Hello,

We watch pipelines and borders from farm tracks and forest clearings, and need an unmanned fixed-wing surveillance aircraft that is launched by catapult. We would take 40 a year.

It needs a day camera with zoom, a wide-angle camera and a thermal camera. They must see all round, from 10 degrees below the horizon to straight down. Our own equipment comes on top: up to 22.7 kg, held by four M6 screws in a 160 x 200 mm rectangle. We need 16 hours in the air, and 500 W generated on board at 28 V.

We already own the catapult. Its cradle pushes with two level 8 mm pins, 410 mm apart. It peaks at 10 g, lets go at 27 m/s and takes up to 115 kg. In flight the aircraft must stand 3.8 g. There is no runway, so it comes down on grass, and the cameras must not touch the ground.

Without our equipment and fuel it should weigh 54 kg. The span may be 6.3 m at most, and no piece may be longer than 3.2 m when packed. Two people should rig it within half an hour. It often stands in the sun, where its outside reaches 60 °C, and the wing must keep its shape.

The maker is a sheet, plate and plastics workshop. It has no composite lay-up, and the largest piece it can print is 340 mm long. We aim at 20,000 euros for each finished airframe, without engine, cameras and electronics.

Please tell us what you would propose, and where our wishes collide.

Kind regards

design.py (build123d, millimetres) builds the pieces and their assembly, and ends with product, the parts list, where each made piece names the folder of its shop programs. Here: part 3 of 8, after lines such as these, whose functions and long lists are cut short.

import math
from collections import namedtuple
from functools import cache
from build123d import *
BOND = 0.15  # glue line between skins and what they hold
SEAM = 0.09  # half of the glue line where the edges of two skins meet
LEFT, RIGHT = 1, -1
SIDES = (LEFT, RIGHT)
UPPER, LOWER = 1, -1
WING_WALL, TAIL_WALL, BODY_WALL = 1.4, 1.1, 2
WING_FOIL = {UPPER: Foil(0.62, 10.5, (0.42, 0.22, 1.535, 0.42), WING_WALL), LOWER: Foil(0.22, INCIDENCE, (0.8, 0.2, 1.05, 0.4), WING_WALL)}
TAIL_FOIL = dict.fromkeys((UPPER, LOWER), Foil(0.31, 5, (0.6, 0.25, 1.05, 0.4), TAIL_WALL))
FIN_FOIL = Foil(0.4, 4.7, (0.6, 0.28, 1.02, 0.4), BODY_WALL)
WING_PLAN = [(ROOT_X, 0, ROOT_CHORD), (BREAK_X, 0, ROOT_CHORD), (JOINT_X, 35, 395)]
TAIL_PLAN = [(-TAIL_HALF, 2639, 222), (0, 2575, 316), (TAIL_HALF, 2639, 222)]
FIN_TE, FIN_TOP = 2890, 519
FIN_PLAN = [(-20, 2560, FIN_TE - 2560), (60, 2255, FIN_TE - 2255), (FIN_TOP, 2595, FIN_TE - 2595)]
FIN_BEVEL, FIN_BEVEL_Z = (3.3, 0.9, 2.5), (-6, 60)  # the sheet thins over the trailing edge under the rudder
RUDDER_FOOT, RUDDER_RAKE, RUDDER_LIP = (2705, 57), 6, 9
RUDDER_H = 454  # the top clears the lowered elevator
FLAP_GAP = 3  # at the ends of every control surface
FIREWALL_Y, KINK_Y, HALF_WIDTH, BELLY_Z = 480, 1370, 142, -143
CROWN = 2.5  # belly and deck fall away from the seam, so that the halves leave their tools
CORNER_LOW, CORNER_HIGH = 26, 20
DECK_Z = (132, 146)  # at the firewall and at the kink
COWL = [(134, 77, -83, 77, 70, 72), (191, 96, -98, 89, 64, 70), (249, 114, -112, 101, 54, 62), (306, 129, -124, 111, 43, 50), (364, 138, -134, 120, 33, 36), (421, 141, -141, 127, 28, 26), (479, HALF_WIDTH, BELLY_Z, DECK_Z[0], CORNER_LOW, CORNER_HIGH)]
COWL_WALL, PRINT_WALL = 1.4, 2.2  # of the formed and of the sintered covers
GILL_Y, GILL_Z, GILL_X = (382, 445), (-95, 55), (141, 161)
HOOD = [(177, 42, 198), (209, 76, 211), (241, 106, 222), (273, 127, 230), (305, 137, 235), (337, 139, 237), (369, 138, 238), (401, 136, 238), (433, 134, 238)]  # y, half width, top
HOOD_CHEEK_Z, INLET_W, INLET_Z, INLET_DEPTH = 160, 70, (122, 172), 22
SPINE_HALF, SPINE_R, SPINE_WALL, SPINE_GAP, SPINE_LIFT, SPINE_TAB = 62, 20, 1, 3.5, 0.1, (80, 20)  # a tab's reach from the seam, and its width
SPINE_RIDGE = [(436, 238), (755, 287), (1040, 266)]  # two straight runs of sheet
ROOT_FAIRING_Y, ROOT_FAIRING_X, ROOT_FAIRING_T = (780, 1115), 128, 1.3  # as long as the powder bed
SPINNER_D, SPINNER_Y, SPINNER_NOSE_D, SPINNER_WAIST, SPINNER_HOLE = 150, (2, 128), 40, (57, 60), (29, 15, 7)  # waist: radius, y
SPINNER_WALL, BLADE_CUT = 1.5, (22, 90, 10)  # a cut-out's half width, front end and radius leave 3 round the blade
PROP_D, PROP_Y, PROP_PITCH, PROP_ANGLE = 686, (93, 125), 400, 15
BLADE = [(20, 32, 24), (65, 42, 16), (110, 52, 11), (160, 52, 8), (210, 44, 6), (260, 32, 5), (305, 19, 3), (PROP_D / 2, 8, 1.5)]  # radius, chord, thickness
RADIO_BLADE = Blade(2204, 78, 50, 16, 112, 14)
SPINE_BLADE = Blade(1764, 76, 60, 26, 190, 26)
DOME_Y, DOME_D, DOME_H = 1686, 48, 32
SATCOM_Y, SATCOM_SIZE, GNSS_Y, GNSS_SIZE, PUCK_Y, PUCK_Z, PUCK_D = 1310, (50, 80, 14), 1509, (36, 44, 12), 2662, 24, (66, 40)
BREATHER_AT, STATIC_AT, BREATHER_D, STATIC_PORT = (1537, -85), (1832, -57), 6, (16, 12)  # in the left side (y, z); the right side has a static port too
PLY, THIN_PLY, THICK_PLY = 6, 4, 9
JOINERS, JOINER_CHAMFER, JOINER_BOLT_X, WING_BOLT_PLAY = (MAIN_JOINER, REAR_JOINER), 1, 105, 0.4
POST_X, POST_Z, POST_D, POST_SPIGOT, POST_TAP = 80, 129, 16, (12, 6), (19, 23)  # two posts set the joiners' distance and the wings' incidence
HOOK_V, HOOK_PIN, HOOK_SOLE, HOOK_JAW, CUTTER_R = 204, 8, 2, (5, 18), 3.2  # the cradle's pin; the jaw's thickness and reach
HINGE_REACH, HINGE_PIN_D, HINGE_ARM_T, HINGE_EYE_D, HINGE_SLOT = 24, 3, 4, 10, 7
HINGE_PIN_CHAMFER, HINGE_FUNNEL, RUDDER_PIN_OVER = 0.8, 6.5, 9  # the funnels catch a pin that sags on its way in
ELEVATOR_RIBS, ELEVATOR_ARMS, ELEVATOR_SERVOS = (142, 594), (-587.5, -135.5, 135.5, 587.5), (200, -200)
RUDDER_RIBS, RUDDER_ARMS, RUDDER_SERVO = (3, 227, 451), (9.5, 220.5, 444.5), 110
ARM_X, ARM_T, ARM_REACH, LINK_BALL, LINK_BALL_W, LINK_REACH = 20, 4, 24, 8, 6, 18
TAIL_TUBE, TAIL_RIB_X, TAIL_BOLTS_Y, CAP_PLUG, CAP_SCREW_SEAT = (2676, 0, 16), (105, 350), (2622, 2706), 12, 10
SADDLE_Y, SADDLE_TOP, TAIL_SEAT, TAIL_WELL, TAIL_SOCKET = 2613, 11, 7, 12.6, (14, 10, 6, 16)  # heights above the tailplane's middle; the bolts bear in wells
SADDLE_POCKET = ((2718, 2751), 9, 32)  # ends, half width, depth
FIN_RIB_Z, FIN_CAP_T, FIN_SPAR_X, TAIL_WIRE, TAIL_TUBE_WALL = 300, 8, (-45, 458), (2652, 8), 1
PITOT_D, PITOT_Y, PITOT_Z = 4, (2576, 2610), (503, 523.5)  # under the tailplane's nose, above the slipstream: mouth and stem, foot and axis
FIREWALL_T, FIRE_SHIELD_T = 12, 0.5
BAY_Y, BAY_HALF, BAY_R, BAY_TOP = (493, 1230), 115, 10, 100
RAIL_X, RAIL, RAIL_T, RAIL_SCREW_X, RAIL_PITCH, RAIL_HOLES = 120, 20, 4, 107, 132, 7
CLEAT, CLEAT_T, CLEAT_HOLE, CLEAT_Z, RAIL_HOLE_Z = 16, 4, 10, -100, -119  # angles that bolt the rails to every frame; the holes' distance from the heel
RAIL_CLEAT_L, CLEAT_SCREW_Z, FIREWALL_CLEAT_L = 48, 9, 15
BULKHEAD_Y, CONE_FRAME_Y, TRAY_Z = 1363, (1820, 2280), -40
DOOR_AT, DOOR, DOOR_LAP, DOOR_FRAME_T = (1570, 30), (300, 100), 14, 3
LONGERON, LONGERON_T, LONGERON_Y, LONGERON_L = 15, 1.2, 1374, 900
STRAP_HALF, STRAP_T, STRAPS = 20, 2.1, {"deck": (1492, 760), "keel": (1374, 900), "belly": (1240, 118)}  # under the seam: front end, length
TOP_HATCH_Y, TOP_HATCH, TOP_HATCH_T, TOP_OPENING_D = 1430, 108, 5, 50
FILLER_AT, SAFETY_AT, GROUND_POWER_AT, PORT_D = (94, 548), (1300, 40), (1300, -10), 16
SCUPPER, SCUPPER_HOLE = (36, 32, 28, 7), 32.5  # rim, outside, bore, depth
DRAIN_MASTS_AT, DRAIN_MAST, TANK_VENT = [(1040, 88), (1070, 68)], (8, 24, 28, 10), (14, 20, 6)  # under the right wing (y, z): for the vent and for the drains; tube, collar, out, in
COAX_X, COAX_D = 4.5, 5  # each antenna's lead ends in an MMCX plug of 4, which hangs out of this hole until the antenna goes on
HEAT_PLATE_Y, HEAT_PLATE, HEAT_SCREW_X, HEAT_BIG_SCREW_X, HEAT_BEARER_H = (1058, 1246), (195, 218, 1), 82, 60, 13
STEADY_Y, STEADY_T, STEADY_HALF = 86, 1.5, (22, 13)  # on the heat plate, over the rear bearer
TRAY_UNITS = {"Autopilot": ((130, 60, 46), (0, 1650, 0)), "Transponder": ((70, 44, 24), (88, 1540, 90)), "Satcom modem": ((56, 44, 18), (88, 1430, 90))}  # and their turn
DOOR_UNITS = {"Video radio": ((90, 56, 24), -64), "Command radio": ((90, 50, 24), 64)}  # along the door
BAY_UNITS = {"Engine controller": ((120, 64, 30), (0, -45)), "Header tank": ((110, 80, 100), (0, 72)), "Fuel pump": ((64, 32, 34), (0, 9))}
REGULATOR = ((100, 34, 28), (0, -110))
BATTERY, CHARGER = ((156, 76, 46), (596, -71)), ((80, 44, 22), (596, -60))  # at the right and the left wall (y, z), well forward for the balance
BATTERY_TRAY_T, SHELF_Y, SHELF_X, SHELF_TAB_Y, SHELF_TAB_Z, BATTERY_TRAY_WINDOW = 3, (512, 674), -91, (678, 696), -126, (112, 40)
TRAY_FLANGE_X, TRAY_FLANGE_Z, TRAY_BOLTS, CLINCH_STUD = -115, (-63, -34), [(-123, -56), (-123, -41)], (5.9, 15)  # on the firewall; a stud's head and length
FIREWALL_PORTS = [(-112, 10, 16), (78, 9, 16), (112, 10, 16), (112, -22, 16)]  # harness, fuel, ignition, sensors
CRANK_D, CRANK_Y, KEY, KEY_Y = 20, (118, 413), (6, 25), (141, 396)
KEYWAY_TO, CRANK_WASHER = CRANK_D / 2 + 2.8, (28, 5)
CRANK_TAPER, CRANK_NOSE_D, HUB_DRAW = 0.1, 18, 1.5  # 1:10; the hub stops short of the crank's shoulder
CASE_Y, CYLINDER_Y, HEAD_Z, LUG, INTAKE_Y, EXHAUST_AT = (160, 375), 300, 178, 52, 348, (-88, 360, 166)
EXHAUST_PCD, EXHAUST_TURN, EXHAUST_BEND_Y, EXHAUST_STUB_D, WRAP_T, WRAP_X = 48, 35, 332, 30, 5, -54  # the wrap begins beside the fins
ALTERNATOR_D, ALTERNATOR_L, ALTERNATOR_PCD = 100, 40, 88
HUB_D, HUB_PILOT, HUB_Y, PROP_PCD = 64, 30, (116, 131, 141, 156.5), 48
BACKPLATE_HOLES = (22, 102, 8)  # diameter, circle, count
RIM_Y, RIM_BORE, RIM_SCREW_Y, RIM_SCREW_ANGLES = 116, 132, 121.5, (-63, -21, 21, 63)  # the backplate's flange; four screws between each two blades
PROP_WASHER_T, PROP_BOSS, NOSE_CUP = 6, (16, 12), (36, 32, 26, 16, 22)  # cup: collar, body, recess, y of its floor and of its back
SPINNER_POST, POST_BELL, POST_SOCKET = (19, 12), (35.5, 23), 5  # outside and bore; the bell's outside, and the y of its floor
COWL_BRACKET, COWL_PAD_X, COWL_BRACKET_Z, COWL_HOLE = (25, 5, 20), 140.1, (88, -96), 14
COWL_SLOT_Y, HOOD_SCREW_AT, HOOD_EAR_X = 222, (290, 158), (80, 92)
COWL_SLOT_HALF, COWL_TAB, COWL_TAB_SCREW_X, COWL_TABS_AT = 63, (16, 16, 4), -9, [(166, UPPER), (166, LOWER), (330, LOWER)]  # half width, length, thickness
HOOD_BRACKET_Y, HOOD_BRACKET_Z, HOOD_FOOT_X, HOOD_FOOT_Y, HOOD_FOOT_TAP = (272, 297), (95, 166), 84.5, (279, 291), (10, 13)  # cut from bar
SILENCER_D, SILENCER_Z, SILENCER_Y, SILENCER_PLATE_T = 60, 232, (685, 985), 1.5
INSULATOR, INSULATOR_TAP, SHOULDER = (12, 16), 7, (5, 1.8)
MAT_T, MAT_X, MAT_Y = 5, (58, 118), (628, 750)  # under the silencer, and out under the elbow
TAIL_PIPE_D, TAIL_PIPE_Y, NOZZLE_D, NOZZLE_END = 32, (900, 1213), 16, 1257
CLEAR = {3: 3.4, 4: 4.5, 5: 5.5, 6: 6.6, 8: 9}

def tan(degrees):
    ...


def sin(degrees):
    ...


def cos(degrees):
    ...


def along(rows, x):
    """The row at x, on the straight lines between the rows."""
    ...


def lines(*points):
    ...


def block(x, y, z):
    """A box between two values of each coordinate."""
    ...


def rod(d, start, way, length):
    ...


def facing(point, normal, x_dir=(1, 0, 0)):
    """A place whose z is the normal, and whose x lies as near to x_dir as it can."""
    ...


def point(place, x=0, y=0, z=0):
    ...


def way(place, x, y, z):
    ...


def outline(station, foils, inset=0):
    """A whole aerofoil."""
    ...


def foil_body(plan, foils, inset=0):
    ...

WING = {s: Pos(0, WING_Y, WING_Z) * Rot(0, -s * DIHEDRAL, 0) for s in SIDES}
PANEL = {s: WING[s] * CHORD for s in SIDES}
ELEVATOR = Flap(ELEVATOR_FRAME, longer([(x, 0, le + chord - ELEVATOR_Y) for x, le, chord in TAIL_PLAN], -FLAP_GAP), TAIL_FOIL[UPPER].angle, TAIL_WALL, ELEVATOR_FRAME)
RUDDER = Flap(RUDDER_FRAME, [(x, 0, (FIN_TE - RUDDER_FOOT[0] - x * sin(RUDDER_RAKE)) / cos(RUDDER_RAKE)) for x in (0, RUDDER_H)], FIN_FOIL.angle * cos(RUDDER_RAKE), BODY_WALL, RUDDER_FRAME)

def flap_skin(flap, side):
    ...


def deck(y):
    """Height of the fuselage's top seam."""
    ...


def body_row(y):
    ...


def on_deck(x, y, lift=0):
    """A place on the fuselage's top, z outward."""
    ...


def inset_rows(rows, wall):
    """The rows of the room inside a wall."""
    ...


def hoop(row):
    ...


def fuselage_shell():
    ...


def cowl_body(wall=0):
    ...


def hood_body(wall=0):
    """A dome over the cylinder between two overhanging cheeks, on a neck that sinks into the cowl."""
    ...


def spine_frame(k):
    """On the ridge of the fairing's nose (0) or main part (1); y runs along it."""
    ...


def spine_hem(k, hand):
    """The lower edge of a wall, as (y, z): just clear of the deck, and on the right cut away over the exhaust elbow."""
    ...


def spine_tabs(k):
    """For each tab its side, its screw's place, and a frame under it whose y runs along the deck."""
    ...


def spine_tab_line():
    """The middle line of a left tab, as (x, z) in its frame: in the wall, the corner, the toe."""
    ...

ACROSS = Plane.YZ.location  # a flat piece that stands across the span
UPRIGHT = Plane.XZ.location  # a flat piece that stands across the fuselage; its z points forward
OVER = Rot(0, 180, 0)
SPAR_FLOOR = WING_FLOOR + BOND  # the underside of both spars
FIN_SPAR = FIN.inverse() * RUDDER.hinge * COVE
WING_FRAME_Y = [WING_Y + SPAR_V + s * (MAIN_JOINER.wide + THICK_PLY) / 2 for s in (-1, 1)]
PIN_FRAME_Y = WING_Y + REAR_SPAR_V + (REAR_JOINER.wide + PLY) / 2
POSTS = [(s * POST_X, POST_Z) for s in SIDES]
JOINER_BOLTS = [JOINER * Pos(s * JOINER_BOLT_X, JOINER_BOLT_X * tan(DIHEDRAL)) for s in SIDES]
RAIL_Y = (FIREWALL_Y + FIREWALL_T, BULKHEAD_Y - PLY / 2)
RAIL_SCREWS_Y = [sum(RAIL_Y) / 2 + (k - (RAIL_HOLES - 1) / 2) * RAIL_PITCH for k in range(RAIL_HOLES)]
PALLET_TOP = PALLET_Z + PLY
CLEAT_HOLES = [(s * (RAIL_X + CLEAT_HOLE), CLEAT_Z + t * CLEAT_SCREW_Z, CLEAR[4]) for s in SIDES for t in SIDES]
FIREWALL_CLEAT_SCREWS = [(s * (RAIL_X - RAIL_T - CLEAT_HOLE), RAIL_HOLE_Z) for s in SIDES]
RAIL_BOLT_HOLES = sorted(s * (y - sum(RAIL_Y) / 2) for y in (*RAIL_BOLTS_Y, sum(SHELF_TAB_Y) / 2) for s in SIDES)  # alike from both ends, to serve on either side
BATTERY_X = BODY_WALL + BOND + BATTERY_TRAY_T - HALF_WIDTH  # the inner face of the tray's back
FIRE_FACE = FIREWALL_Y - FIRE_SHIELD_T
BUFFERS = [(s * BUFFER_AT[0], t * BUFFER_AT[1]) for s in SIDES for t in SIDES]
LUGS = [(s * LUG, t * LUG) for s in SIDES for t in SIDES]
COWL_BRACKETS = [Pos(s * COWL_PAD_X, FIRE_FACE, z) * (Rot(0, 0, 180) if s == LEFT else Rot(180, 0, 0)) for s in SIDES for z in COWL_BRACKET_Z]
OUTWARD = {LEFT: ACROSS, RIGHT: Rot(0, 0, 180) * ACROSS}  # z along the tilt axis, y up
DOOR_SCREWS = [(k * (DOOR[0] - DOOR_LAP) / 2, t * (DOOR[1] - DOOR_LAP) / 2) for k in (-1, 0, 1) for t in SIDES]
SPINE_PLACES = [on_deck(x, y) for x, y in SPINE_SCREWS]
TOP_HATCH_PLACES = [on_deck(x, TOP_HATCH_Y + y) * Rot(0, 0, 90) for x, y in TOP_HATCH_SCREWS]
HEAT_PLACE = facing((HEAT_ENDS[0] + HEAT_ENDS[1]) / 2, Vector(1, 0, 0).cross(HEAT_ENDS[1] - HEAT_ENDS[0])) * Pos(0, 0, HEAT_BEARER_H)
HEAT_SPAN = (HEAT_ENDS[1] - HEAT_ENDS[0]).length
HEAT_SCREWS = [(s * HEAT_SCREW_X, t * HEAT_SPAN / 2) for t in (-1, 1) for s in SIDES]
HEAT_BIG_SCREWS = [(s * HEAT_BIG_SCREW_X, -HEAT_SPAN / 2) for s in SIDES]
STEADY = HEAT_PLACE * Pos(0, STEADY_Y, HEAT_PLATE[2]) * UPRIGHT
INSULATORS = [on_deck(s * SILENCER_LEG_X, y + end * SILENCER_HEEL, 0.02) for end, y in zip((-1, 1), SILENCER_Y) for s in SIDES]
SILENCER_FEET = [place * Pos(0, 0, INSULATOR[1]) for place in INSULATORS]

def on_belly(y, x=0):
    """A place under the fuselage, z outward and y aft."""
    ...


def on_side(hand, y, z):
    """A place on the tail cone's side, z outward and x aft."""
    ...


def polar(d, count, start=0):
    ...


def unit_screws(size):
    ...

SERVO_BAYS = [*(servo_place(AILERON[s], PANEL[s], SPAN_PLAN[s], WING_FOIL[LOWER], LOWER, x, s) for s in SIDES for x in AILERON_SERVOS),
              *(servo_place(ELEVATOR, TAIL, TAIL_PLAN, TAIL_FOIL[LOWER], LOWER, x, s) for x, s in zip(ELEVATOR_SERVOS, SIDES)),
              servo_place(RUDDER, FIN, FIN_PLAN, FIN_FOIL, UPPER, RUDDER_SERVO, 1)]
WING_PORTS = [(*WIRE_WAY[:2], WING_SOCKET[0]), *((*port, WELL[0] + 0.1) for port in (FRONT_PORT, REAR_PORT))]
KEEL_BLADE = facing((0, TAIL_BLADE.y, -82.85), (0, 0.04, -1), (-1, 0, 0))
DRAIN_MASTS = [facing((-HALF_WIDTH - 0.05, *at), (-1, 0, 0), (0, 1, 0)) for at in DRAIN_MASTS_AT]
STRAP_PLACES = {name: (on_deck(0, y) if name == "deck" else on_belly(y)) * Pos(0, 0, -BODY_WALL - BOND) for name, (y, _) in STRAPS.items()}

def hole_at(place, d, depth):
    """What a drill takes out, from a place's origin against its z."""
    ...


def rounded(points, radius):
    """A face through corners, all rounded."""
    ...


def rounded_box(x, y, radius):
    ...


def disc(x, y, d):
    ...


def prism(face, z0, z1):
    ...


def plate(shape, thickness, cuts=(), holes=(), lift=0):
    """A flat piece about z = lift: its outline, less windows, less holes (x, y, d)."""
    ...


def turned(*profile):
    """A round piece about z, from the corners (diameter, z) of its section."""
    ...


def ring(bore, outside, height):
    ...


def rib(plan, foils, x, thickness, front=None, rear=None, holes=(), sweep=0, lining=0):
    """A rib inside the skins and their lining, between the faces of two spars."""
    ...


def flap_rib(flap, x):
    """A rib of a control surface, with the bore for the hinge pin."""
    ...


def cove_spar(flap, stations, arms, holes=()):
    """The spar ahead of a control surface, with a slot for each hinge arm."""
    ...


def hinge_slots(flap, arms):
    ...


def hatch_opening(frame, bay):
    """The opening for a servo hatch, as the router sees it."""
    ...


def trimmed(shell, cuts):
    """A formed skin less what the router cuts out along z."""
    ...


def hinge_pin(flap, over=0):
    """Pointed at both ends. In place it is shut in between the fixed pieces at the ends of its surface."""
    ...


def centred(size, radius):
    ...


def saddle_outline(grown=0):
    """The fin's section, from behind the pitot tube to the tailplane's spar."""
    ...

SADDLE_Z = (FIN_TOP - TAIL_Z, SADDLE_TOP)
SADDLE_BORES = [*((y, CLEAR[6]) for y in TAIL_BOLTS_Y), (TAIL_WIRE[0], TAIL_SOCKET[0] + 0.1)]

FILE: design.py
SADDLE_CROSS_BORES = [(TAIL_TUBE[0], TAIL_TUBE[2] + 0.1), (TAIL_WIRE[0], 12)]


def saddle_pocket():
    ends, half, _ = SADDLE_POCKET
    return rounded_box((-half, half), ends, 6.5)


def make_tail_saddle():
    """The tailplane's root, bonded to its tube and spar. The bolts clamp it on the fin's cap, metal on metal."""
    low, high = SADDLE_Z
    with BuildPart() as part:
        add(prism(saddle_outline(), low, high))
        add([rod(d, (0, y, low), (0, 0, 1), high - low) for y, d in SADDLE_BORES] + [prism(saddle_pocket(), high - SADDLE_POCKET[2], high)], mode=Mode.SUBTRACT)
        add([rod(TAIL_WELL, (0, y, TAIL_SEAT), (0, 0, 1), high) for y in TAIL_BOLTS_Y] + [rod(d, (-30, y, 0), (1, 0, 0), 60) for y, d in SADDLE_CROSS_BORES], mode=Mode.SUBTRACT)
    return part.part


def make_pitot():
    with BuildPart() as part:
        with BuildLine():
            FilletPolyline((0, PITOT_Y[0], PITOT_Z[1]), (0, PITOT_Y[1], PITOT_Z[1]), (0, PITOT_Y[1], PITOT_Z[0]), radius=PITOT_D)
        with BuildSketch(Plane((0, PITOT_Y[0], PITOT_Z[1]), z_dir=(0, 1, 0))):
            Circle(PITOT_D / 2)
            Circle(PITOT_D / 4, mode=Mode.SUBTRACT)
        sweep()
    return part.part


def make_puck_base():
    with BuildPart() as part:
        add(turned((0, 10), (PUCK_D[0], 10), (PUCK_D[0], PUCK_Z - 3), (PUCK_D[0] - 8, PUCK_Z), (0, PUCK_Z)).moved(Pos(0, PUCK_Y)))
        add(foil_body([along(TAIL_PLAN, -50), TAIL_PLAN[1], along(TAIL_PLAN, 50)], TAIL_FOIL, -0.19), mode=Mode.SUBTRACT)
        add(rod(TAIL_WIRE[1], (0, TAIL_WIRE[0], 0), (0, 0, 1), 30), mode=Mode.SUBTRACT)
    return part.part


def make_elevator_skin():
    return trimmed(flap_skin(ELEVATOR, UPPER), hinge_slots(ELEVATOR, ELEVATOR_ARMS))


def make_elevator_inner_rib():
    return flap_rib(ELEVATOR, ELEVATOR_RIBS[0])


def make_elevator_outer_rib():
    return flap_rib(ELEVATOR, ELEVATOR_RIBS[1])


def make_elevator_horn_rib():
    return flap_rib(ELEVATOR, ELEVATOR_SERVOS[0] + ARM_X)


def make_elevator_pin():
    return hinge_pin(ELEVATOR)


def make_fin_spar():
    return cove_spar(RUDDER, FIN_SPAR_X, RUDDER_ARMS)


def make_fin_rib():
    return rib(FIN_PLAN, dict.fromkeys(SIDES, FIN_FOIL), FIN_RIB_Z, THIN_PLY, rear=FIN_SPAR, holes=[(y, 0, 24) for y in range(2500, 2680, 42)], sweep=36)


def make_fin_cap():
    return rib(FIN_PLAN, dict.fromkeys(SIDES, FIN_FOIL), FIN_TOP - FIN_CAP_T / 2, FIN_CAP_T, rear=FIN_SPAR, holes=[*[(y, 0, 6) for y in TAIL_BOLTS_Y], (TAIL_WIRE[0], 0, TAIL_SOCKET[0] + 0.2), (PITOT_Y[1], 0, PITOT_D + 0.2)], sweep=36)


def make_keel_rib():
    """Closes the fin under the rudder; the hinge pin stands on it."""
    apex = along(RUDDER.rows, -FLAP_GAP)[2] - BODY_WALL
    half = [(y, (apex - y) * tan(RUDDER.angle) - BOND) for y in (-HINGE_REACH, apex - 22)]
    return plate(rounded([*[(y, -z) for y, z in half], *half[::-1]], 0), PLY)


def make_right_rudder_skin():
    return trimmed(flap_skin(RUDDER, UPPER), hinge_slots(RUDDER, RUDDER_ARMS))


def make_left_rudder_skin():
    return trimmed(flap_skin(RUDDER, LOWER), hinge_slots(RUDDER, RUDDER_ARMS))


def make_rudder_lower_rib():
    return flap_rib(RUDDER, RUDDER_RIBS[0])


def make_rudder_middle_rib():
    return flap_rib(RUDDER, RUDDER_RIBS[1])


def make_rudder_upper_rib():
    return flap_rib(RUDDER, RUDDER_RIBS[2])


def make_rudder_horn_rib():
    return flap_rib(RUDDER, RUDDER_SERVO + ARM_X)


def make_rudder_pin():
    return hinge_pin(RUDDER, RUDDER_PIN_OVER)


# ---------------------------------------------------------------- fuselage


def wing_port(v, w, d):
    """The hole for a socket that a plug of the left wing's root enters, as (y, z)."""
    p = point(PANEL[LEFT], HALF_WIDTH - BODY_WALL / 4, v, w)
    return disc(round(p.Y, 2), round(p.Z, 2), d + 0.2)


def joiner_window(joiner):
    p = point(WING[LEFT], HALF_WIDTH, joiner.v, SPAR_FLOOR + joiner.floor + joiner.high / 2)
    return centred((joiner.wide + 3, joiner.high + 3), CUTTER_R).moved(Pos(p.Y, p.Z))


def side_cuts(hand):
    """What the router cuts square to the seam, as (y, z): the rudder's bay, the joiners' windows, the wing's ports, and on the right the doors."""
    bay = [point(RUDDER.hinge, x, y) for x, y in ((-FLAP_GAP, -RUDDER_LIP), (-FLAP_GAP, 230), (RUDDER_H + 60, 230), (RUDDER_H + 60, -RUDDER_LIP))]
    cuts = [rounded([(p.Y, p.Z) for p in bay], CUTTER_R), *map(joiner_window, JOINERS), *(wing_port(*port) for port in WING_PORTS)]
    if hand == RIGHT:
        cuts += [hatch_opening(ACROSS, SERVO_BAYS[6]), *(disc(*at, PORT_D + 0.2) for at in (SAFETY_AT, GROUND_POWER_AT)), centred((DOOR[0] + 0.4, DOOR[1] + 1.2), 12.6).moved(Pos(*DOOR_AT))]
    return cuts


BAY_OPENING = rounded_box((-BAY_HALF, BAY_HALF), BAY_Y, BAY_R)
TOP_OPENING = disc(0, TOP_HATCH_Y, TOP_OPENING_D)


def coax_holes():
    """Under the antennas on the seam."""
    return {"deck": [on_deck(COAX_X, y) for y in (GNSS_Y, SPINE_BLADE.y + 30)], "keel": [on_belly(y) * Pos(-COAX_X) for y in (DOME_Y, RADIO_BLADE.y + 36)], "belly": []}


def skin_holes(hand):
    """Drilled in a jig: place, diameter."""
    holes = [(p, CLEAR[4]) for p in SPINE_PLACES + TOP_HATCH_PLACES + INSULATORS if p.position.X * hand > 0] + [(on_side(hand, *STATIC_AT), BREATHER_D)]
    if hand == LEFT:
        holes += [(on_deck(*FILLER_AT), SCUPPER_HOLE), (on_side(hand, *BREATHER_AT), BREATHER_D)]
        holes += [(p, COAX_D) for p in (on_deck(COAX_X, SATCOM_Y), *coax_holes()["deck"], *coax_holes()["keel"], KEEL_BLADE * Pos(-COAX_X, 36, -2))]
    else:
        holes += [(p, DRAIN_MAST[0] + 0.2) for p in DRAIN_MASTS]
    return holes

def fuselage_half(hand):
    with BuildPart() as part:
        add(fuselage_shell() if hand == LEFT else fuselage_shell().mirror(Plane.YZ))
        cuts = [prism(cut, -HALF_WIDTH - 5, HALF_WIDTH + 5).moved(ACROSS) for cut in side_cuts(hand)]
        cuts += [prism(BAY_OPENING, BELLY_Z - 5, PALLET_TOP), prism(TOP_OPENING, DECK_Z[1] - 20, DECK_Z[1] + 5)]
        add(cuts + [hole_at(p * Pos(0, 0, 3), d, 9) for p, d in skin_holes(hand)], mode=Mode.SUBTRACT)
        run, thin, thick = FIN_BEVEL
        add(prism(rounded([(hand * thick, FIN_TE - run), (hand * thick, FIN_TE), (hand * thin, FIN_TE)][::hand], 0), *FIN_BEVEL_Z), mode=Mode.SUBTRACT)
    return part.part


def make_left_fuselage_half():
    return fuselage_half(LEFT)


def make_right_fuselage_half():
    return fuselage_half(RIGHT)


def frame_outline(y, thickness, gap=BOND):
    """What fits inside the fuselage over a frame's thickness."""
    a, b = inset_rows([body_row(y + t * thickness / 2) for t in (-1, 1)], BODY_WALL + gap)
    return Face(Plane.XZ.to_local_coords(hoop((0, min(a[1], b[1]), max(a[2], b[2]), min(a[3], b[3]), min(a[4], b[4]) + 0.2, min(a[5], b[5]) + 0.2))))


def firewall_holes():
    holes = [(x, z, CLEAR[8]) for x, z in BUFFERS] + [(point(p, 0, 0, 0).X * (COWL_PAD_X - COWL_HOLE) / COWL_PAD_X, p.position.Z, CLEAR[4]) for p in COWL_BRACKETS]
    holes += [(x, z, CLEAR[4]) for x, z in FIREWALL_CLEAT_SCREWS + TRAY_BOLTS]
    return holes + FIREWALL_PORTS + [(at[0] + x, at[1] + z, CLEAR[4]) for size, at in [*BAY_UNITS.values(), REGULATOR] for x, z in unit_screws(size)]


def make_firewall():
    return plate(frame_outline(FIREWALL_Y + FIREWALL_T / 2, FIREWALL_T), FIREWALL_T, holes=firewall_holes())


def make_fire_shield():
    return plate(frame_outline(FIREWALL_Y + FIREWALL_T / 2, FIREWALL_T), FIRE_SHIELD_T, holes=firewall_holes())


def bay_frame(y, thickness, holes=()):
    """An arch over the payload bay; the rails hang from it on cleats."""
    cuts = [rounded_box((8 - RAIL_X, RAIL_X - 8), (BELLY_Z - 50, BAY_TOP), 24), rounded_box((-RAIL_X, RAIL_X), (BELLY_Z - 50, PALLET_TOP + RAIL), 0), rounded_box((-150, 150), (BELLY_Z - 50, PALLET_TOP), 0)]
    return plate(frame_outline(y, thickness), thickness, cuts, [*holes, *CLEAT_HOLES])


def make_wing_frame():
    """Two of them clamp the joiner and carry the wing through."""
    return bay_frame(WING_FRAME_Y[0], THICK_PLY, [(p.position.X, p.position.Z, CLEAR[8]) for p in JOINER_BOLTS] + [(x, z, POST_D + 0.4) for x, z in POSTS])


def make_pin_frame():
    """Carries the rear joiner."""
    return bay_frame(PIN_FRAME_Y, PLY, [(x, z, CLEAR[6]) for x, z in POSTS])


def make_bulkhead():
    return plate(frame_outline(BULKHEAD_Y, PLY), PLY, [rounded_box((-112, 112), (TRAY_Z + 8, 118), 30), rounded_box((-85, 85), (BELLY_Z + 30, TRAY_Z - 20), 20)], CLEAT_HOLES)


def make_bay_sill():
    """Backs the belly's edge behind the bay, and shuts the slot between that and the pallet. Its ends lie under the rails."""
    reach, middle = BAY_HALF - 3, RAIL_X - RAIL - 2
    room = rounded_box((-reach, reach), (2 * BELLY_Z, PALLET_TOP), 0) + rounded_box((-middle, middle), (2 * BELLY_Z, PALLET_TOP + RAIL), 4)
    return plate((frame_outline(BAY_Y[1] + THICK_PLY / 2, THICK_PLY) & room.face()).face(), THICK_PLY)


def make_cone_frame():
    """Its corners are cut away for the longerons, its crowns for the seam's straps."""
    y, half, low, high, r_low, r_high = body_row(CONE_FRAME_Y[0])
    sill, cuts = TRAY_Z + 8, []
    for z, r, up in ((low, r_low, -1), (high, r_high, 1)):
        x = half - r - LONGERON - 1.5
        cuts += [rounded_box(sorted((s * x, s * half)), sorted((z, z - up * ((half - r) * tan(CROWN) + BODY_WALL + LONGERON + 1.5))), 0) for s in SIDES]
        cuts += [rounded_box((-half, half), sorted((z + up, z - up * (BODY_WALL + STRAP_T + 2 * BOND + 0.35))), 0)]
    return plate(frame_outline(y, PLY, BOND / 5), PLY, [rounded_box((22 - half, half - 22), (sill, high - 42), 16), *cuts], [(0, (low + sill) / 2 - 4, 24)])


def make_tail_frame():
    y, half, low, high, *_ = body_row(CONE_FRAME_Y[1])
    return plate(frame_outline(y, PLY), PLY, [rounded_box((22 - half, half - 22), (low + 22, high - 24), 16)])


def longeron_place(side, up):
    """In a corner of the tail cone, where the deck's or the belly's flat ends; z runs aft along it."""
    def on_flat(y):
        _, half, _, _, r_low, r_high = body_row(y)
        return (on_deck(side * (half - r_high), y) if up == UPPER else on_belly(y, side * (half - r_low))) * Pos(0, 0, -BODY_WALL - BOND)

    a, b = on_flat(LONGERON_Y), on_flat(LONGERON_Y + LONGERON_L)
    inward, aft = way(a, 0, 0, -1), b.position - a.position
    return facing(a.position, aft, inward if aft.cross(inward).X * side < 0 else inward.cross(aft))


def make_longeron():
    """Four of them carry the tail's load past the flat panels of the cone."""
    with BuildPart() as part:
        with BuildSketch():
            Polygon((0, 0), (LONGERON, 0), (LONGERON, LONGERON_T), (LONGERON_T, LONGERON_T), (LONGERON_T, LONGERON), (0, LONGERON), align=None)
        extrude(amount=LONGERON_L)
    return part.part


def roof(half, thick):
    """The section (x, z) of a strip that lies inside a crowned seam."""
    return [(0, 0), (-half, -half * tan(CROWN)), (-half, -thick), (half, -thick), (half, -half * tan(CROWN))]


def strap_holes(name):
    return [STRAP_PLACES[name].inverse() * place for place in coax_holes()[name]]


def seam_strap(name):
    """Bonded in the left half, it is the ledge that the right half closes on. y runs aft."""
    with BuildPart() as part:
        with BuildSketch(Plane.XZ):
            Polygon(*roof(STRAP_HALF, STRAP_T), align=None)
        extrude(amount=STRAPS[name][1], dir=(0, 1, 0))
        for place in strap_holes(name):
            add(hole_at(place, COAX_D, 8), mode=Mode.SUBTRACT)
    return part.part


def make_deck_strap():
    return seam_strap("deck")


def make_keel_strap():
    return seam_strap("keel")


def make_belly_strap():
    return seam_strap("belly")


def root_fairing(hand):
    """Bonded on the fuselage's shoulder, it fills the gutter between that and the wing's root. It stays 2 clear of the wing, and carries no load."""
    wing = Face(outline(WING_PLAN[0], WING_FOIL).moved(PANEL[LEFT]))

    def section(y):
        x, r = HALF_WIDTH - CORNER_HIGH, CORNER_HIGH + BOND
        z = deck(y) - x * tan(CROWN) - CORNER_HIGH / cos(CROWN)
        at = lambda angle, out=0: Vector(hand * (x + (r + out) * sin(angle)), y, z + (r + out) * cos(angle))
        first = math.degrees(math.asin((ROOT_FAIRING_X - x) / r))
        top = max(v.Z for v in wing.intersect(Plane.XZ.offset(-y)).vertices())
        start, crest, edge = at(first, ROOT_FAIRING_T), at(45, ROOT_FAIRING_T), Vector(at(68).X, y, max(top, at(68).Z + 3))
        crest.Z = max(crest.Z, (start.Z + edge.Z) / 2 + 0.5)
        return Wire([Edge.make_three_point_arc(at(first), at(45), at(68)), Edge.make_line(at(68), edge), Edge.make_spline([edge, crest, start]), Edge.make_line(start, at(first))])

    with BuildPart() as part:
        add(Solid.make_loft([section(ROOT_FAIRING_Y[0] + (ROOT_FAIRING_Y[1] - ROOT_FAIRING_Y[0]) * k / 10) for k in range(11)]))
    return part.part


def make_left_root_fairing():
    return root_fairing(LEFT)


def make_right_root_fairing():
    return root_fairing(RIGHT)


def make_bay_rail():
    length = RAIL_Y[1] - RAIL_Y[0]
    with BuildPart() as part:
        with BuildSketch(Plane.YZ):
            Polygon((0, 0), (RAIL, 0), (RAIL, RAIL_T), (RAIL_T, RAIL_T), (RAIL_T, RAIL), (0, RAIL), align=None)
        extrude(amount=length / 2, both=True)
        with Locations(*[(y - sum(RAIL_Y) / 2, RAIL_X - RAIL_SCREW_X, RAIL_T) for y in RAIL_SCREWS_Y]):
            Hole(2, RAIL_T)
        add([aft_rod(CLEAR[4], x, RAIL_HOLE_Z - PALLET_TOP, 0, RAIL_T) for x in RAIL_BOLT_HOLES], mode=Mode.SUBTRACT)
    return part.part


def cleat(length, frame_holes, rail_holes):
    """A tapped angle: its leg along x lies on a frame, its leg along y on a rail."""
    with BuildPart() as part:
        with BuildSketch():
            Polygon((0, 0), (CLEAT, 0), (CLEAT, CLEAT_T), (CLEAT_T, CLEAT_T), (CLEAT_T, CLEAT), (0, CLEAT), align=None)
        extrude(amount=length / 2, both=True)
        add([rod(4, (CLEAT_HOLE, 0, z), (0, 1, 0), CLEAT_T) for z in frame_holes] + [rod(4, (0, CLEAT_HOLE, z), (1, 0, 0), CLEAT_T) for z in rail_holes], mode=Mode.SUBTRACT)
    return part.part


RAIL_CLEAT = (RAIL_CLEAT_L, [s * CLEAT_SCREW_Z for s in SIDES], [s * (CLEAT_Z - RAIL_HOLE_Z) for s in SIDES])
FIREWALL_CLEAT = (FIREWALL_CLEAT_L, [0], [0])


def make_rail_cleat():
    """Carries up to 510 N from the rail to the frame, in shear on its screws. It serves either way up."""
    return cleat(*RAIL_CLEAT)


def make_firewall_cleat():
    return cleat(*FIREWALL_CLEAT)


def battery_tray_lines():
    """Middle lines: of the shelf and of the tab as (x, z), of the front flange as (x, y)."""
    t = BATTERY_TRAY_T
    back, floor, tab, front = BATTERY_X - t / 2, PALLET_TOP + RAIL + t / 2, -RAIL_X - t / 2, RAIL_Y[0] + t / 2
    down = [(back, floor + 3 * t), (back, floor)]
    return [*down, (SHELF_X, floor)], [*down, (tab, floor), (tab, SHELF_TAB_Z)], [(back, front + 3 * t), (back, front), (TRAY_FLANGE_X, front)]


def battery_tray_back():
    """As (y, z), between its bends."""
    t, (size, (y, z)) = BATTERY_TRAY_T, BATTERY
    return (rounded_box((RAIL_Y[0] + 3 * t, SHELF_TAB_Y[1]), (PALLET_TOP + RAIL + 3 * t, z + size[1] / 2), 0) - centred(BATTERY_TRAY_WINDOW, 10).moved(Pos(y, z))).face()


BATTERY_STUDS = [Pos(BATTERY_X - BATTERY_TRAY_T, BATTERY[1][0] + y, BATTERY[1][1]) * OUTWARD[RIGHT] for y, _ in unit_screws(BATTERY[0])]


def make_battery_tray():
    """The battery stands on its shelf, which lies on the rail right under the battery's centre. It is bolted to the rail and the firewall."""
    t, (shelf, tab, flange), head = BATTERY_TRAY_T, battery_tray_lines(), CLINCH_STUD[0] / 2
    with BuildPart() as part:
        add(prism(battery_tray_back(), BATTERY_X - t, BATTERY_X).moved(ACROSS))
        for plane, line, (start, end) in ((Plane.XZ, shelf, [-y for y in SHELF_Y]), (Plane.XZ, tab, [-y for y in SHELF_TAB_Y]), (Plane.XY, flange, TRAY_FLANGE_Z)):
            with BuildSketch(plane.offset(start)):
                with BuildLine():
                    FilletPolyline(*line, radius=1.5 * t)
                trace(line_width=t)
            extrude(amount=abs(end - start), dir=plane.z_dir * (end - start))
        add([aft_rod(CLEAR[4], x, z, RAIL_Y[0], RAIL_Y[0] + t) for x, z in TRAY_BOLTS] + [rod(CLEAR[4], (-RAIL_X, sum(SHELF_TAB_Y) / 2, RAIL_HOLE_Z), (-1, 0, 0), t)], mode=Mode.SUBTRACT)
        add([cut for stud in BATTERY_STUDS for cut in (hole_at(stud, 4, t), Solid.make_cone(head, 1, head - 1, Plane(stud * OVER)))], mode=Mode.SUBTRACT)
    return part.part


def make_avionics_tray():
    ends = [(y, body_row(y)[1] - BODY_WALL - BOND) for y in (BULKHEAD_Y + PLY / 2, KINK_Y, CONE_FRAME_Y[0] - PLY / 2)]
    holes = [(p.position.X, p.position.Y, CLEAR[4]) for p in at_ears(TRAY_UNITS, 0)] + [(x, y, 28) for x, y in ((0, 1420), (0, 1490), (0, 1560), (0, 1650), (70, 1720), (-70, 1720), (0, 1770))]
    return plate(rounded([*[(x, y) for y, x in ends], *[(-x, y) for y, x in ends[::-1]]], 0), PLY, holes=holes)


def make_door_frame():
    return plate(centred([size + 2 * DOOR_LAP for size in DOOR], 20), DOOR_FRAME_T, [centred([size - 2 * DOOR_LAP for size in DOOR], 12)], [(x, y, 3) for x, y in DOOR_SCREWS])


def make_avionics_door():
    """Aluminium: the radios are bolted to it, shed their heat through it into the slipstream, and come out with it."""
    ears = [(at + x, y, CLEAR[4]) for size, at in DOOR_UNITS.values() for x, y in unit_screws(size)]
    return plate(centred(DOOR, 12), BODY_WALL, holes=[(x, y, CLEAR[3]) for x, y in DOOR_SCREWS] + ears)


def under_deck(y0, y1, lift=0.05):
    """The fuselage below its deck, between two stations."""
    return Solid.make_loft([hoop((y, HALF_WIDTH + 20, 0, deck(y) + lift, 10, 10)) for y in (y0, (y0 + y1) / 2, y1)])


def make_top_hatch():
    with BuildPart() as part:
        with BuildSketch(Plane(on_deck(0, TOP_HATCH_Y, -5))):
            RectangleRounded(TOP_HATCH, TOP_HATCH, 20)
        extrude(amount=5 + TOP_HATCH_T - 1.5)
        add(under_deck(KINK_Y + 1, TOP_HATCH_Y + TOP_HATCH), mode=Mode.SUBTRACT)
        for place in TOP_HATCH_PLACES:
            add(hole_at(place * Pos(0, 0, 10), 9, 8), mode=Mode.SUBTRACT)
            add(hole_at(place * Pos(0, 0, 3), CLEAR[4], 6), mode=Mode.SUBTRACT)
    return part.part


def heat_bearer(end):
    with BuildPart() as part:
        add(prism(centred((2 * HEAT_SCREW_X + 14, 22), 5), -HEAT_BEARER_H - 4, 0).moved(HEAT_PLACE * Pos(0, end * HEAT_SPAN / 2)))
        y = HEAT_PLATE_Y[end > 0]
        add(under_deck(y - 15, y + 15), mode=Mode.SUBTRACT)
        add([hole_at(HEAT_PLACE * Pos(u, v), d, HEAT_BEARER_H - 1.5) for d, screws in ((2.3, HEAT_SCREWS), (3.4, HEAT_BIG_SCREWS)) for u, v in screws if v * end > 0], mode=Mode.SUBTRACT)
    return part.part


def make_front_bearer():
    return heat_bearer(-1)


def make_rear_bearer():
    return heat_bearer(1)


def make_heat_plate():
    return plate(centred(HEAT_PLATE, 4), HEAT_PLATE[2], holes=[(x, y, 3.2) for x, y in HEAT_SCREWS] + [(x, y, 4.5) for x, y in HEAT_BIG_SCREWS])


def make_pipe_steady():
    """Stands on the heat plate and holds the tail pipe's end, which slides in it as it grows hot."""
    (foot, head), z = STEADY_HALF, round((SILENCER_Z - STEADY.position.Z) / way(STEADY, 0, 1, 0).Z, 1)
    edge = Wire([Edge.make_three_point_arc((head, z), (0, z + head), (-head, z)), *lines((-head, z), (-foot, 0), (foot, 0), (head, z))])
    return plate(Face(edge), STEADY_T, holes=[(0, z, NOZZLE_D + 1.8)])


def make_heat_mat():
    """Cut to shape and bonded on the deck, foil side up, wherever bare exhaust lies over it."""
    (half, out), (front, step), rear = MAT_X, MAT_Y, SPINE_RIDGE[-1][0]
    section = lambda y: Wire.make_polygon([(x, y, deck(y) - abs(x) * tan(CROWN) + lift) for lift, run in ((BOND, 1), (BOND + MAT_T, -1)) for x in (-run * (out + 2), 0, run * (out + 2))])
    with BuildPart() as part:
        add(Solid.make_loft([section(FIREWALL_Y + (KINK_Y - FIREWALL_Y) * k / 20) for k in range(21)]))
        add(prism(rounded([(half, front), (half, rear), (-half, rear), (-half, step), (-out, step), (-out, front)], 6), DECK_Z[0] - 20, SILENCER_Z), mode=Mode.INTERSECT)
        add([hole_at(foot, INSULATOR[0] + 1, 2 * INSULATOR[1]) for foot in SILENCER_FEET], mode=Mode.SUBTRACT)
    return part.part


def spine_part(k):
    """A rolled U of aluminium sheet on bent-out tabs. The cooling air from the hood blows through it, round the silencer."""
    t, (y0, _), (y1, _) = SPINE_WALL, *SPINE_RIDGE[k:k + 2]
    wall, deep, top = SPINE_HALF - t / 2, 200, 2 * SPINE_RIDGE[0][1]
    with BuildPart() as part:
        with BuildSketch(Plane(spine_frame(k) * Pos(0, -50) * UPRIGHT)):
            with BuildLine():
                FilletPolyline((wall, -deep), (wall, -t / 2), (-wall, -t / 2), (-wall, -deep), radius=SPINE_R - t / 2)
            trace(line_width=t)
        extrude(amount=y1 - y0 + 100, dir=way(spine_frame(k), 0, 1, 0))
        halves = [prism(rounded([*spine_hem(k, s), (y1, top), (y0, top)], 0), 0, s * 2 * SPINE_HALF).moved(ACROSS) for s in SIDES]
        add(halves[0].fuse(halves[1]), mode=Mode.INTERSECT)
        for side, screw_place, frame in spine_tabs(k):
            with BuildSketch(Plane(frame * UPRIGHT)):
                with BuildLine():
                    FilletPolyline(*[(side * x, z) for x, z in spine_tab_line()], radius=1.5 * t)
                trace(line_width=t)
            extrude(amount=SPINE_TAB[1] / 2, both=True)
            add(hole_at(screw_place * Pos(0, 0, 3), CLEAR[4], 5), mode=Mode.SUBTRACT)
    return part.part


def make_spine_nose():
    return spine_part(0)


def make_spine_fairing():
    return spine_part(1)


# ---------------------------------------------------------------- nose

COWL_SCREWS = [(FIRE_FACE - COWL_HOLE, z) for z in COWL_BRACKET_Z]
COWL_OUTLET = rounded_box((GILL_Y[0] + 12, GILL_Y[1] - 4), (GILL_Z[0] + 8, GILL_Z[1] - 8), 8)


def cowl_slot():
    """For the cylinder, open aft."""
    return rounded_box((-COWL_SLOT_HALF, COWL_SLOT_HALF), (COWL_SLOT_Y, FIREWALL_Y + 50), 30)


@cache
def cowl_tabs():
    """Inside the cowl's seam, z outward."""
    room = cowl_body(COWL_WALL)
    height = lambda y, up: max(up * p.Z for p, _ in room.find_intersection_points(Axis((1, y, 0), (0, 0, 1)))) + tan(CROWN)
    return [facing((0, y, up * height(y, up)), (0, height(y - 0.5, up) - height(y + 0.5, up), up)) * Pos(0, 0, -BOND) for y, up in COWL_TABS_AT]


COWL_TAB_TAP = Pos(COWL_TAB_SCREW_X, 0, COWL_TAB_SCREW_X * tan(CROWN)) * Rot(0, -CROWN, 0)


def cowl_seam_screws():
    return [tab * COWL_TAB_TAP * Pos(0, 0, BOND + COWL_WALL) for tab in cowl_tabs()]


def make_cowl_tab():
    """Bonded in the left half; the right half is screwed to it, so that either comes off sideways, past the propeller."""
    half, length, thick = COWL_TAB
    with BuildPart() as part:
        with BuildSketch(Plane.XZ):
            Polygon(*roof(half, thick), align=None)
        extrude(amount=length / 2, both=True)
        add(hole_at(COWL_TAB_TAP, 4, 2 * thick), mode=Mode.SUBTRACT)
    return part.part


def cowl_half(hand):
    with BuildPart() as part:
        add(cowl_body())
        add(cowl_body(COWL_WALL), mode=Mode.SUBTRACT)
        add(block((hand * SEAM, hand * 2 * HALF_WIDTH), (COWL[0][0], COWL[-1][0]), (2 * BELLY_Z, -2 * BELLY_Z)), mode=Mode.INTERSECT)
        add(prism(cowl_slot(), 60, 150), mode=Mode.SUBTRACT)
        add([prism(cut, 0, hand * 2 * HALF_WIDTH).moved(ACROSS) for cut in (COWL_OUTLET, *(disc(y, z, CLEAR[4]) for y, z in COWL_SCREWS))], mode=Mode.SUBTRACT)
        add([hole_at(place * Pos(0, 0, 1), CLEAR[4], 4) for place in hood_feet(hand) + cowl_seam_screws() * (hand == RIGHT)], mode=Mode.SUBTRACT)
    return part.part


def make_left_cowl_half():
    return cowl_half(LEFT)


def make_right_cowl_half():
    return cowl_half(RIGHT)


def gill(hand):
    """A flared outlet for the cooling air, open aft, bonded over an opening in the cowl."""
    def flare(wall):
        (y0, y1), (x0, x1) = GILL_Y, GILL_X
        sections = [Plane.XZ.offset(-y).location * centred((2 * (x - 100 - wall), GILL_Z[1] - GILL_Z[0] - 2 * wall), 9 - wall).outer_wire().moved(Pos(hand * 100, sum(GILL_Z) / 2)) for y, x in ((y0, x0), (y1 + 0.01 * bool(wall), x1))]
        return Solid.make_loft(sections, ruled=True)

    with BuildPart() as part:
        add(flare(0))
        add([flare(PRINT_WALL), cowl_body(-0.12)], mode=Mode.SUBTRACT)
    return part.part


def make_left_gill():
    return gill(LEFT)


def make_right_gill():
    return gill(RIGHT)


@cache
def hood_feet(hand):
    """Under the cowl's shoulder, z inward: where the screws of a hood bracket bear."""
    room = cowl_body(COWL_WALL)
    hits = [max(room.find_intersection_points(Axis((hand * HOOD_FOOT_X, y, 0), (0, 0, 1))), key=lambda hit: hit[0].Z) for y in HOOD_FOOT_Y]
    return [facing(at, normal * -math.copysign(1, normal.Z)) * Pos(0, 0, 0.14) for at, normal in hits]


def hood_bracket(hand):
    """Screwed on the cowl's shoulder from below, and tapped for the hood's screw."""
    y, z = HOOD_SCREW_AT
    with BuildPart() as part:
        add(block([hand * x for x in HOOD_EAR_X], HOOD_BRACKET_Y, HOOD_BRACKET_Z))
        add([cowl_body(-0.04), rod(4, (0, y, z), (hand, 0, 0), HOOD_EAR_X[1])], mode=Mode.SUBTRACT)
        for d, deep in zip((4, 3.3), HOOD_FOOT_TAP):
            add([hole_at(place, d, deep) for place in hood_feet(hand)], mode=Mode.SUBTRACT)
    return part.part


def make_left_hood_bracket():
    return hood_bracket(LEFT)


def make_right_hood_bracket():
    return hood_bracket(RIGHT)


def make_hood():
    y, z = HOOD_SCREW_AT
    with BuildPart() as part:
        add(hood_body())
        brow = block((-INLET_W / 2 - PRINT_WALL, INLET_W / 2 + PRINT_WALL), (0, HOOD[0][0] + INLET_DEPTH + PRINT_WALL), (INLET_Z[1], 2 * INLET_Z[1]))
        add(hood_body(PRINT_WALL) - [brow, *(rod(14, (s * (HOOD_EAR_X[1] + 0.05), y, z), (s, 0, 0), 60) for s in SIDES)], mode=Mode.SUBTRACT)
        add(cowl_body(-0.4), mode=Mode.SUBTRACT)
        add(prism(rounded_box((-INLET_W / 2, INLET_W / 2), (INLET_Z[0], 2 * INLET_Z[1]), 4), -HOOD[0][0] - INLET_DEPTH, 0).moved(UPRIGHT), mode=Mode.SUBTRACT)
        for s in SIDES:
            add(rod(CLEAR[4], (s * HOOD_EAR_X[1], y, z), (s, 0, 0), 10), mode=Mode.SUBTRACT)
            add(rod(9.5, (s * (HOOD_EAR_X[1] + 4.05), y, z), (s, 0, 0), 60), mode=Mode.SUBTRACT)
    return part.part


def make_cowl_bracket():
    leg, t, length = COWL_BRACKET
    with BuildPart() as part:
        with BuildSketch():
            Polygon((0, 0), (leg, 0), (leg, t), (t, t), (t, leg), (0, leg), align=None)
        extrude(amount=length / 2, both=True)
        add([rod(4, (COWL_HOLE, 0, 0), (0, 1, 0), t), rod(4, (0, COWL_HOLE, 0), (1, 0, 0), t)], mode=Mode.SUBTRACT)
    return part.part


SPINNER_ARC = Edge.make_three_point_arc((SPINNER_NOSE_D / 2, SPINNER_Y[0]), SPINNER_WAIST, (SPINNER_D / 2, SPINNER_Y[1]))


def spinner_radius(y, inset=0):
    centre = SPINNER_ARC.arc_center
    return centre.X + math.sqrt((SPINNER_ARC.radius - inset) ** 2 - (y - centre.Y) ** 2)


def spinner_section(inset=0):
    """Half of the spinner's outline as (radius, y), inset below its outside."""
    y0, y1 = SPINNER_Y[0] + inset, SPINNER_Y[1]
    arc = Edge.make_three_point_arc(*[(spinner_radius(y, inset), y) for y in (y0, SPINNER_WAIST[1], y1)])
    face = Face(Wire([arc, *lines(arc @ 1, (0, y1), (0, y0), arc @ 0)]))
    return face.fillet_2d(3 * SPINNER_WALL - inset, [face.vertices().sort_by_distance(arc @ 0)[0]])


def rim_screws():
    """On the spinner's outside, z outward."""
    at = Vector(spinner_radius(RIM_SCREW_Y), RIM_SCREW_Y)
    out = at - SPINNER_ARC.arc_center
    return [Rot(0, 0, half + angle) * facing((at.X, 0, at.Y), (out.X, 0, out.Y), (0, 1, 0)) for half in (0, 180) for angle in RIM_SCREW_ANGLES]


def blade_cut():
    """Seen along a blade, as (x, y)."""
    half, front, radius = BLADE_CUT
    return rounded_box((-half, half), (front, SPINNER_Y[1] + 2 * radius), radius)


def make_spinner():
    """Spun aluminium, about z, which runs aft. The starter's rubber cup turns it, and the screws round its rim turn the backplate.
    At 6500 rpm it bears 45 MPa, against a fatigue strength of 115, and its rim grows by 0.03."""
    x, y, d = SPINNER_HOLE
    with BuildPart() as part:
        with BuildSketch(Plane.XZ):
            add(spinner_section())
            add(spinner_section(SPINNER_WALL), mode=Mode.SUBTRACT)
        revolve(axis=Axis.Z)
        add(prism(blade_cut(), -SPINNER_D, SPINNER_D).moved(UPRIGHT), mode=Mode.SUBTRACT)
        add([rod(NOSE_CUP[1] + 0.2, (0, 0, 0), (0, 0, 1), 10), rod(d, (x, y, 0), (0, 0, 1), 30), *(hole_at(place * Pos(0, 0, 1), CLEAR[4], 4) for place in rim_screws())], mode=Mode.SUBTRACT)
    return part.part


def make_nose_cup():
    """Takes the spinner's bolt; its collar nips the spinner's nose on the post."""
    collar, d, recess, floor, back = NOSE_CUP
    nose = SPINNER_Y[0]
    return turned((recess + 4, 0), (collar - 1, 0), (collar, 0.5), (collar, nose), (d, nose), (d, back - 0.5), (d - 1, back), (CLEAR[6], back), (CLEAR[6], floor), (recess, floor), (recess, 2))


def make_spinner_post():
    """It stands on the prop washer's boss. The cup enters its bell and doesn't reach the floor."""
    (d, bore), (bell, floor), front, seat = SPINNER_POST, POST_BELL, SPINNER_Y[0] + SPINNER_WALL, PROP_Y[0] - PROP_WASHER_T - PROP_BOSS[1]
    cup, boss, end = NOSE_CUP[1] + 0.1, PROP_BOSS[0] + 0.1, seat + POST_SOCKET
    return turned((cup + 0.6, front), (bell, front), (bell, floor + 2), (d, floor + 8), (d, end), (boss + 0.6, end), (boss, end - 0.3), (boss, seat), (bore, seat), (bore, floor), (cup, floor), (cup, front + 0.3))


def bolt_circle(solid, d, pcd, count, z=(-200, 200), start=0):
    with BuildPart() as part:
        add(solid)
        add([rod(d, (x, y, z[0]), (0, 0, 1), z[1] - z[0]) for x, y in polar(pcd, count, start)], mode=Mode.SUBTRACT)
    return part.part


def make_backplate():
    """A dish, whose flange lies inside the spinner's rim and is cut away at the blades."""
    y0, y1, y2 = PROP_Y[1], SPINNER_Y[1], HUB_Y[1]
    front, rear = (round(2 * spinner_radius(y, SPINNER_WALL), 1) - 0.1 for y in (RIM_Y, y1))
    blank = turned((HUB_PILOT + 0.05, y0), (RIM_BORE, y0), (RIM_BORE, RIM_Y), (front - 1, RIM_Y), (front + 0.1, RIM_Y + 0.5), (rear, y1), (SPINNER_D, y1), (SPINNER_D, y2), (HUB_PILOT + 1, y2), (HUB_PILOT + 0.05, y2 - 0.5))
    with BuildPart() as part:
        add(bolt_circle(bolt_circle(blank, CLEAR[6], PROP_PCD, 6), *BACKPLATE_HOLES))
        add(block((-BLADE_CUT[0], BLADE_CUT[0]), (-SPINNER_D, SPINNER_D), (RIM_Y, y0)), mode=Mode.SUBTRACT)
        add([hole_at(place, 4, 9) for place in rim_screws()], mode=Mode.SUBTRACT)
    return part.part


def keyway(z0, z1):
    return block((0, KEYWAY_TO), (-KEY[0] / 2, KEY[0] / 2), (z0, z1))  # DIN 6885


def crank_nose(y):
    """The taper's diameter."""
    return CRANK_NOSE_D + CRANK_TAPER * (y - CRANK_Y[0])


def make_prop_hub():
    """Steel. The end bolt draws it up the taper, whose friction carries the firing strokes; the key sets it."""
    y0, y1, y2, y3 = HUB_Y
    blank = turned((crank_nose(y0), y0), (HUB_PILOT - 1, y0), (HUB_PILOT, y0 + 0.5), (HUB_PILOT, y1), (HUB_D, y1), (HUB_D, y2), (36, y2), (36, y3), (crank_nose(y3), y3))
    with BuildPart() as part:
        add(bolt_circle(blank, 6, PROP_PCD, 6))
        add(keyway(y0, y3), mode=Mode.SUBTRACT)
    return part.part


def make_prop_washer():
    y2 = PROP_Y[0]
    y1, y0 = y2 - PROP_WASHER_T, y2 - PROP_WASHER_T - PROP_BOSS[1]
    return bolt_circle(turned((6, y0), (PROP_BOSS[0] - 1, y0), (PROP_BOSS[0], y0 + 0.5), (PROP_BOSS[0], y1), (HUB_D - 1, y1), (HUB_D, y1 + 0.5), (HUB_D, y2), (6, y2)), CLEAR[6], PROP_PCD, 6)


def make_propeller():
    """About z, which runs aft; it turns clockwise, seen from behind."""
    middle = sum(PROP_Y) / 2
    sections = [Wire([Edge.make_ellipse(chord / 2, thick / 2)]).moved(Pos(0, -r, middle) * Rot(0, -min(math.degrees(math.atan(PROP_PITCH / (2 * math.pi * r))), 38), 0) * UPRIGHT) for r, chord, thick in BLADE]
    with BuildPart() as part:
        add(ring(HUB_PILOT + 0.1, HUB_D, PROP_Y[1] - PROP_Y[0]).moved(Pos(0, 0, PROP_Y[0])))
        with PolarLocations(0, 2):
            add(Solid.make_loft(sections))
    return bolt_circle(part.part, CLEAR[6], PROP_PCD, 6)


# ---------------------------------------------------------------- engine module; the bought units stand in the aircraft's frame


def aft_rod(d, x, z, y0, y1):
    return rod(d, (x, y0, z), (0, 1, 0), y1 - y0)


EXHAUST_SCREWS = [(EXHAUST_AT[0] + x, EXHAUST_AT[2] + z) for x, z in polar(EXHAUST_PCD, 2, EXHAUST_TURN)]

ENGINE_TAPS = [(8, x, z, CASE_Y[1], -19) for x, z in LUGS] + [(5, x, z, CASE_Y[1], -12) for x, z in polar(ALTERNATOR_PCD, 3, 90)]
ENGINE_TAPS += [(5, s * 28, HEAD_Z, INTAKE_Y, -12) for s in SIDES] + [(5, x, z, EXHAUST_AT[1], -8) for x, z in EXHAUST_SCREWS]
KEYS = [facing((CRANK_D / 2 - 3.5, 0, y), (1, 0, 0), (0, 0, 1)) for y in KEY_Y]
EXHAUST_FLANGE = rounded([(0, -22), (42, 0), (0, 22), (-42, 0)], 7)


def exhaust_stub(grown, start, end):
    """Out of the head from x = start, round the bend, and through the flange to y = end."""
    (x, y, z), d = EXHAUST_AT, EXHAUST_STUB_D + 2 * grown
    flange = Face(EXHAUST_FLANGE.outer_wire().offset_2d(grown)) if grown else EXHAUST_FLANGE
    return [rod(d, (start, EXHAUST_BEND_Y, z), (-1, 0, 0), start - x), Solid.make_sphere(d / 2 + 1, Plane((x, EXHAUST_BEND_Y, z))), aft_rod(d, x, z, EXHAUST_BEND_Y, y),
            prism(flange, -end, 10 + grown - y).moved(UPRIGHT * Pos(x, z) * Rot(0, 0, EXHAUST_TURN))]
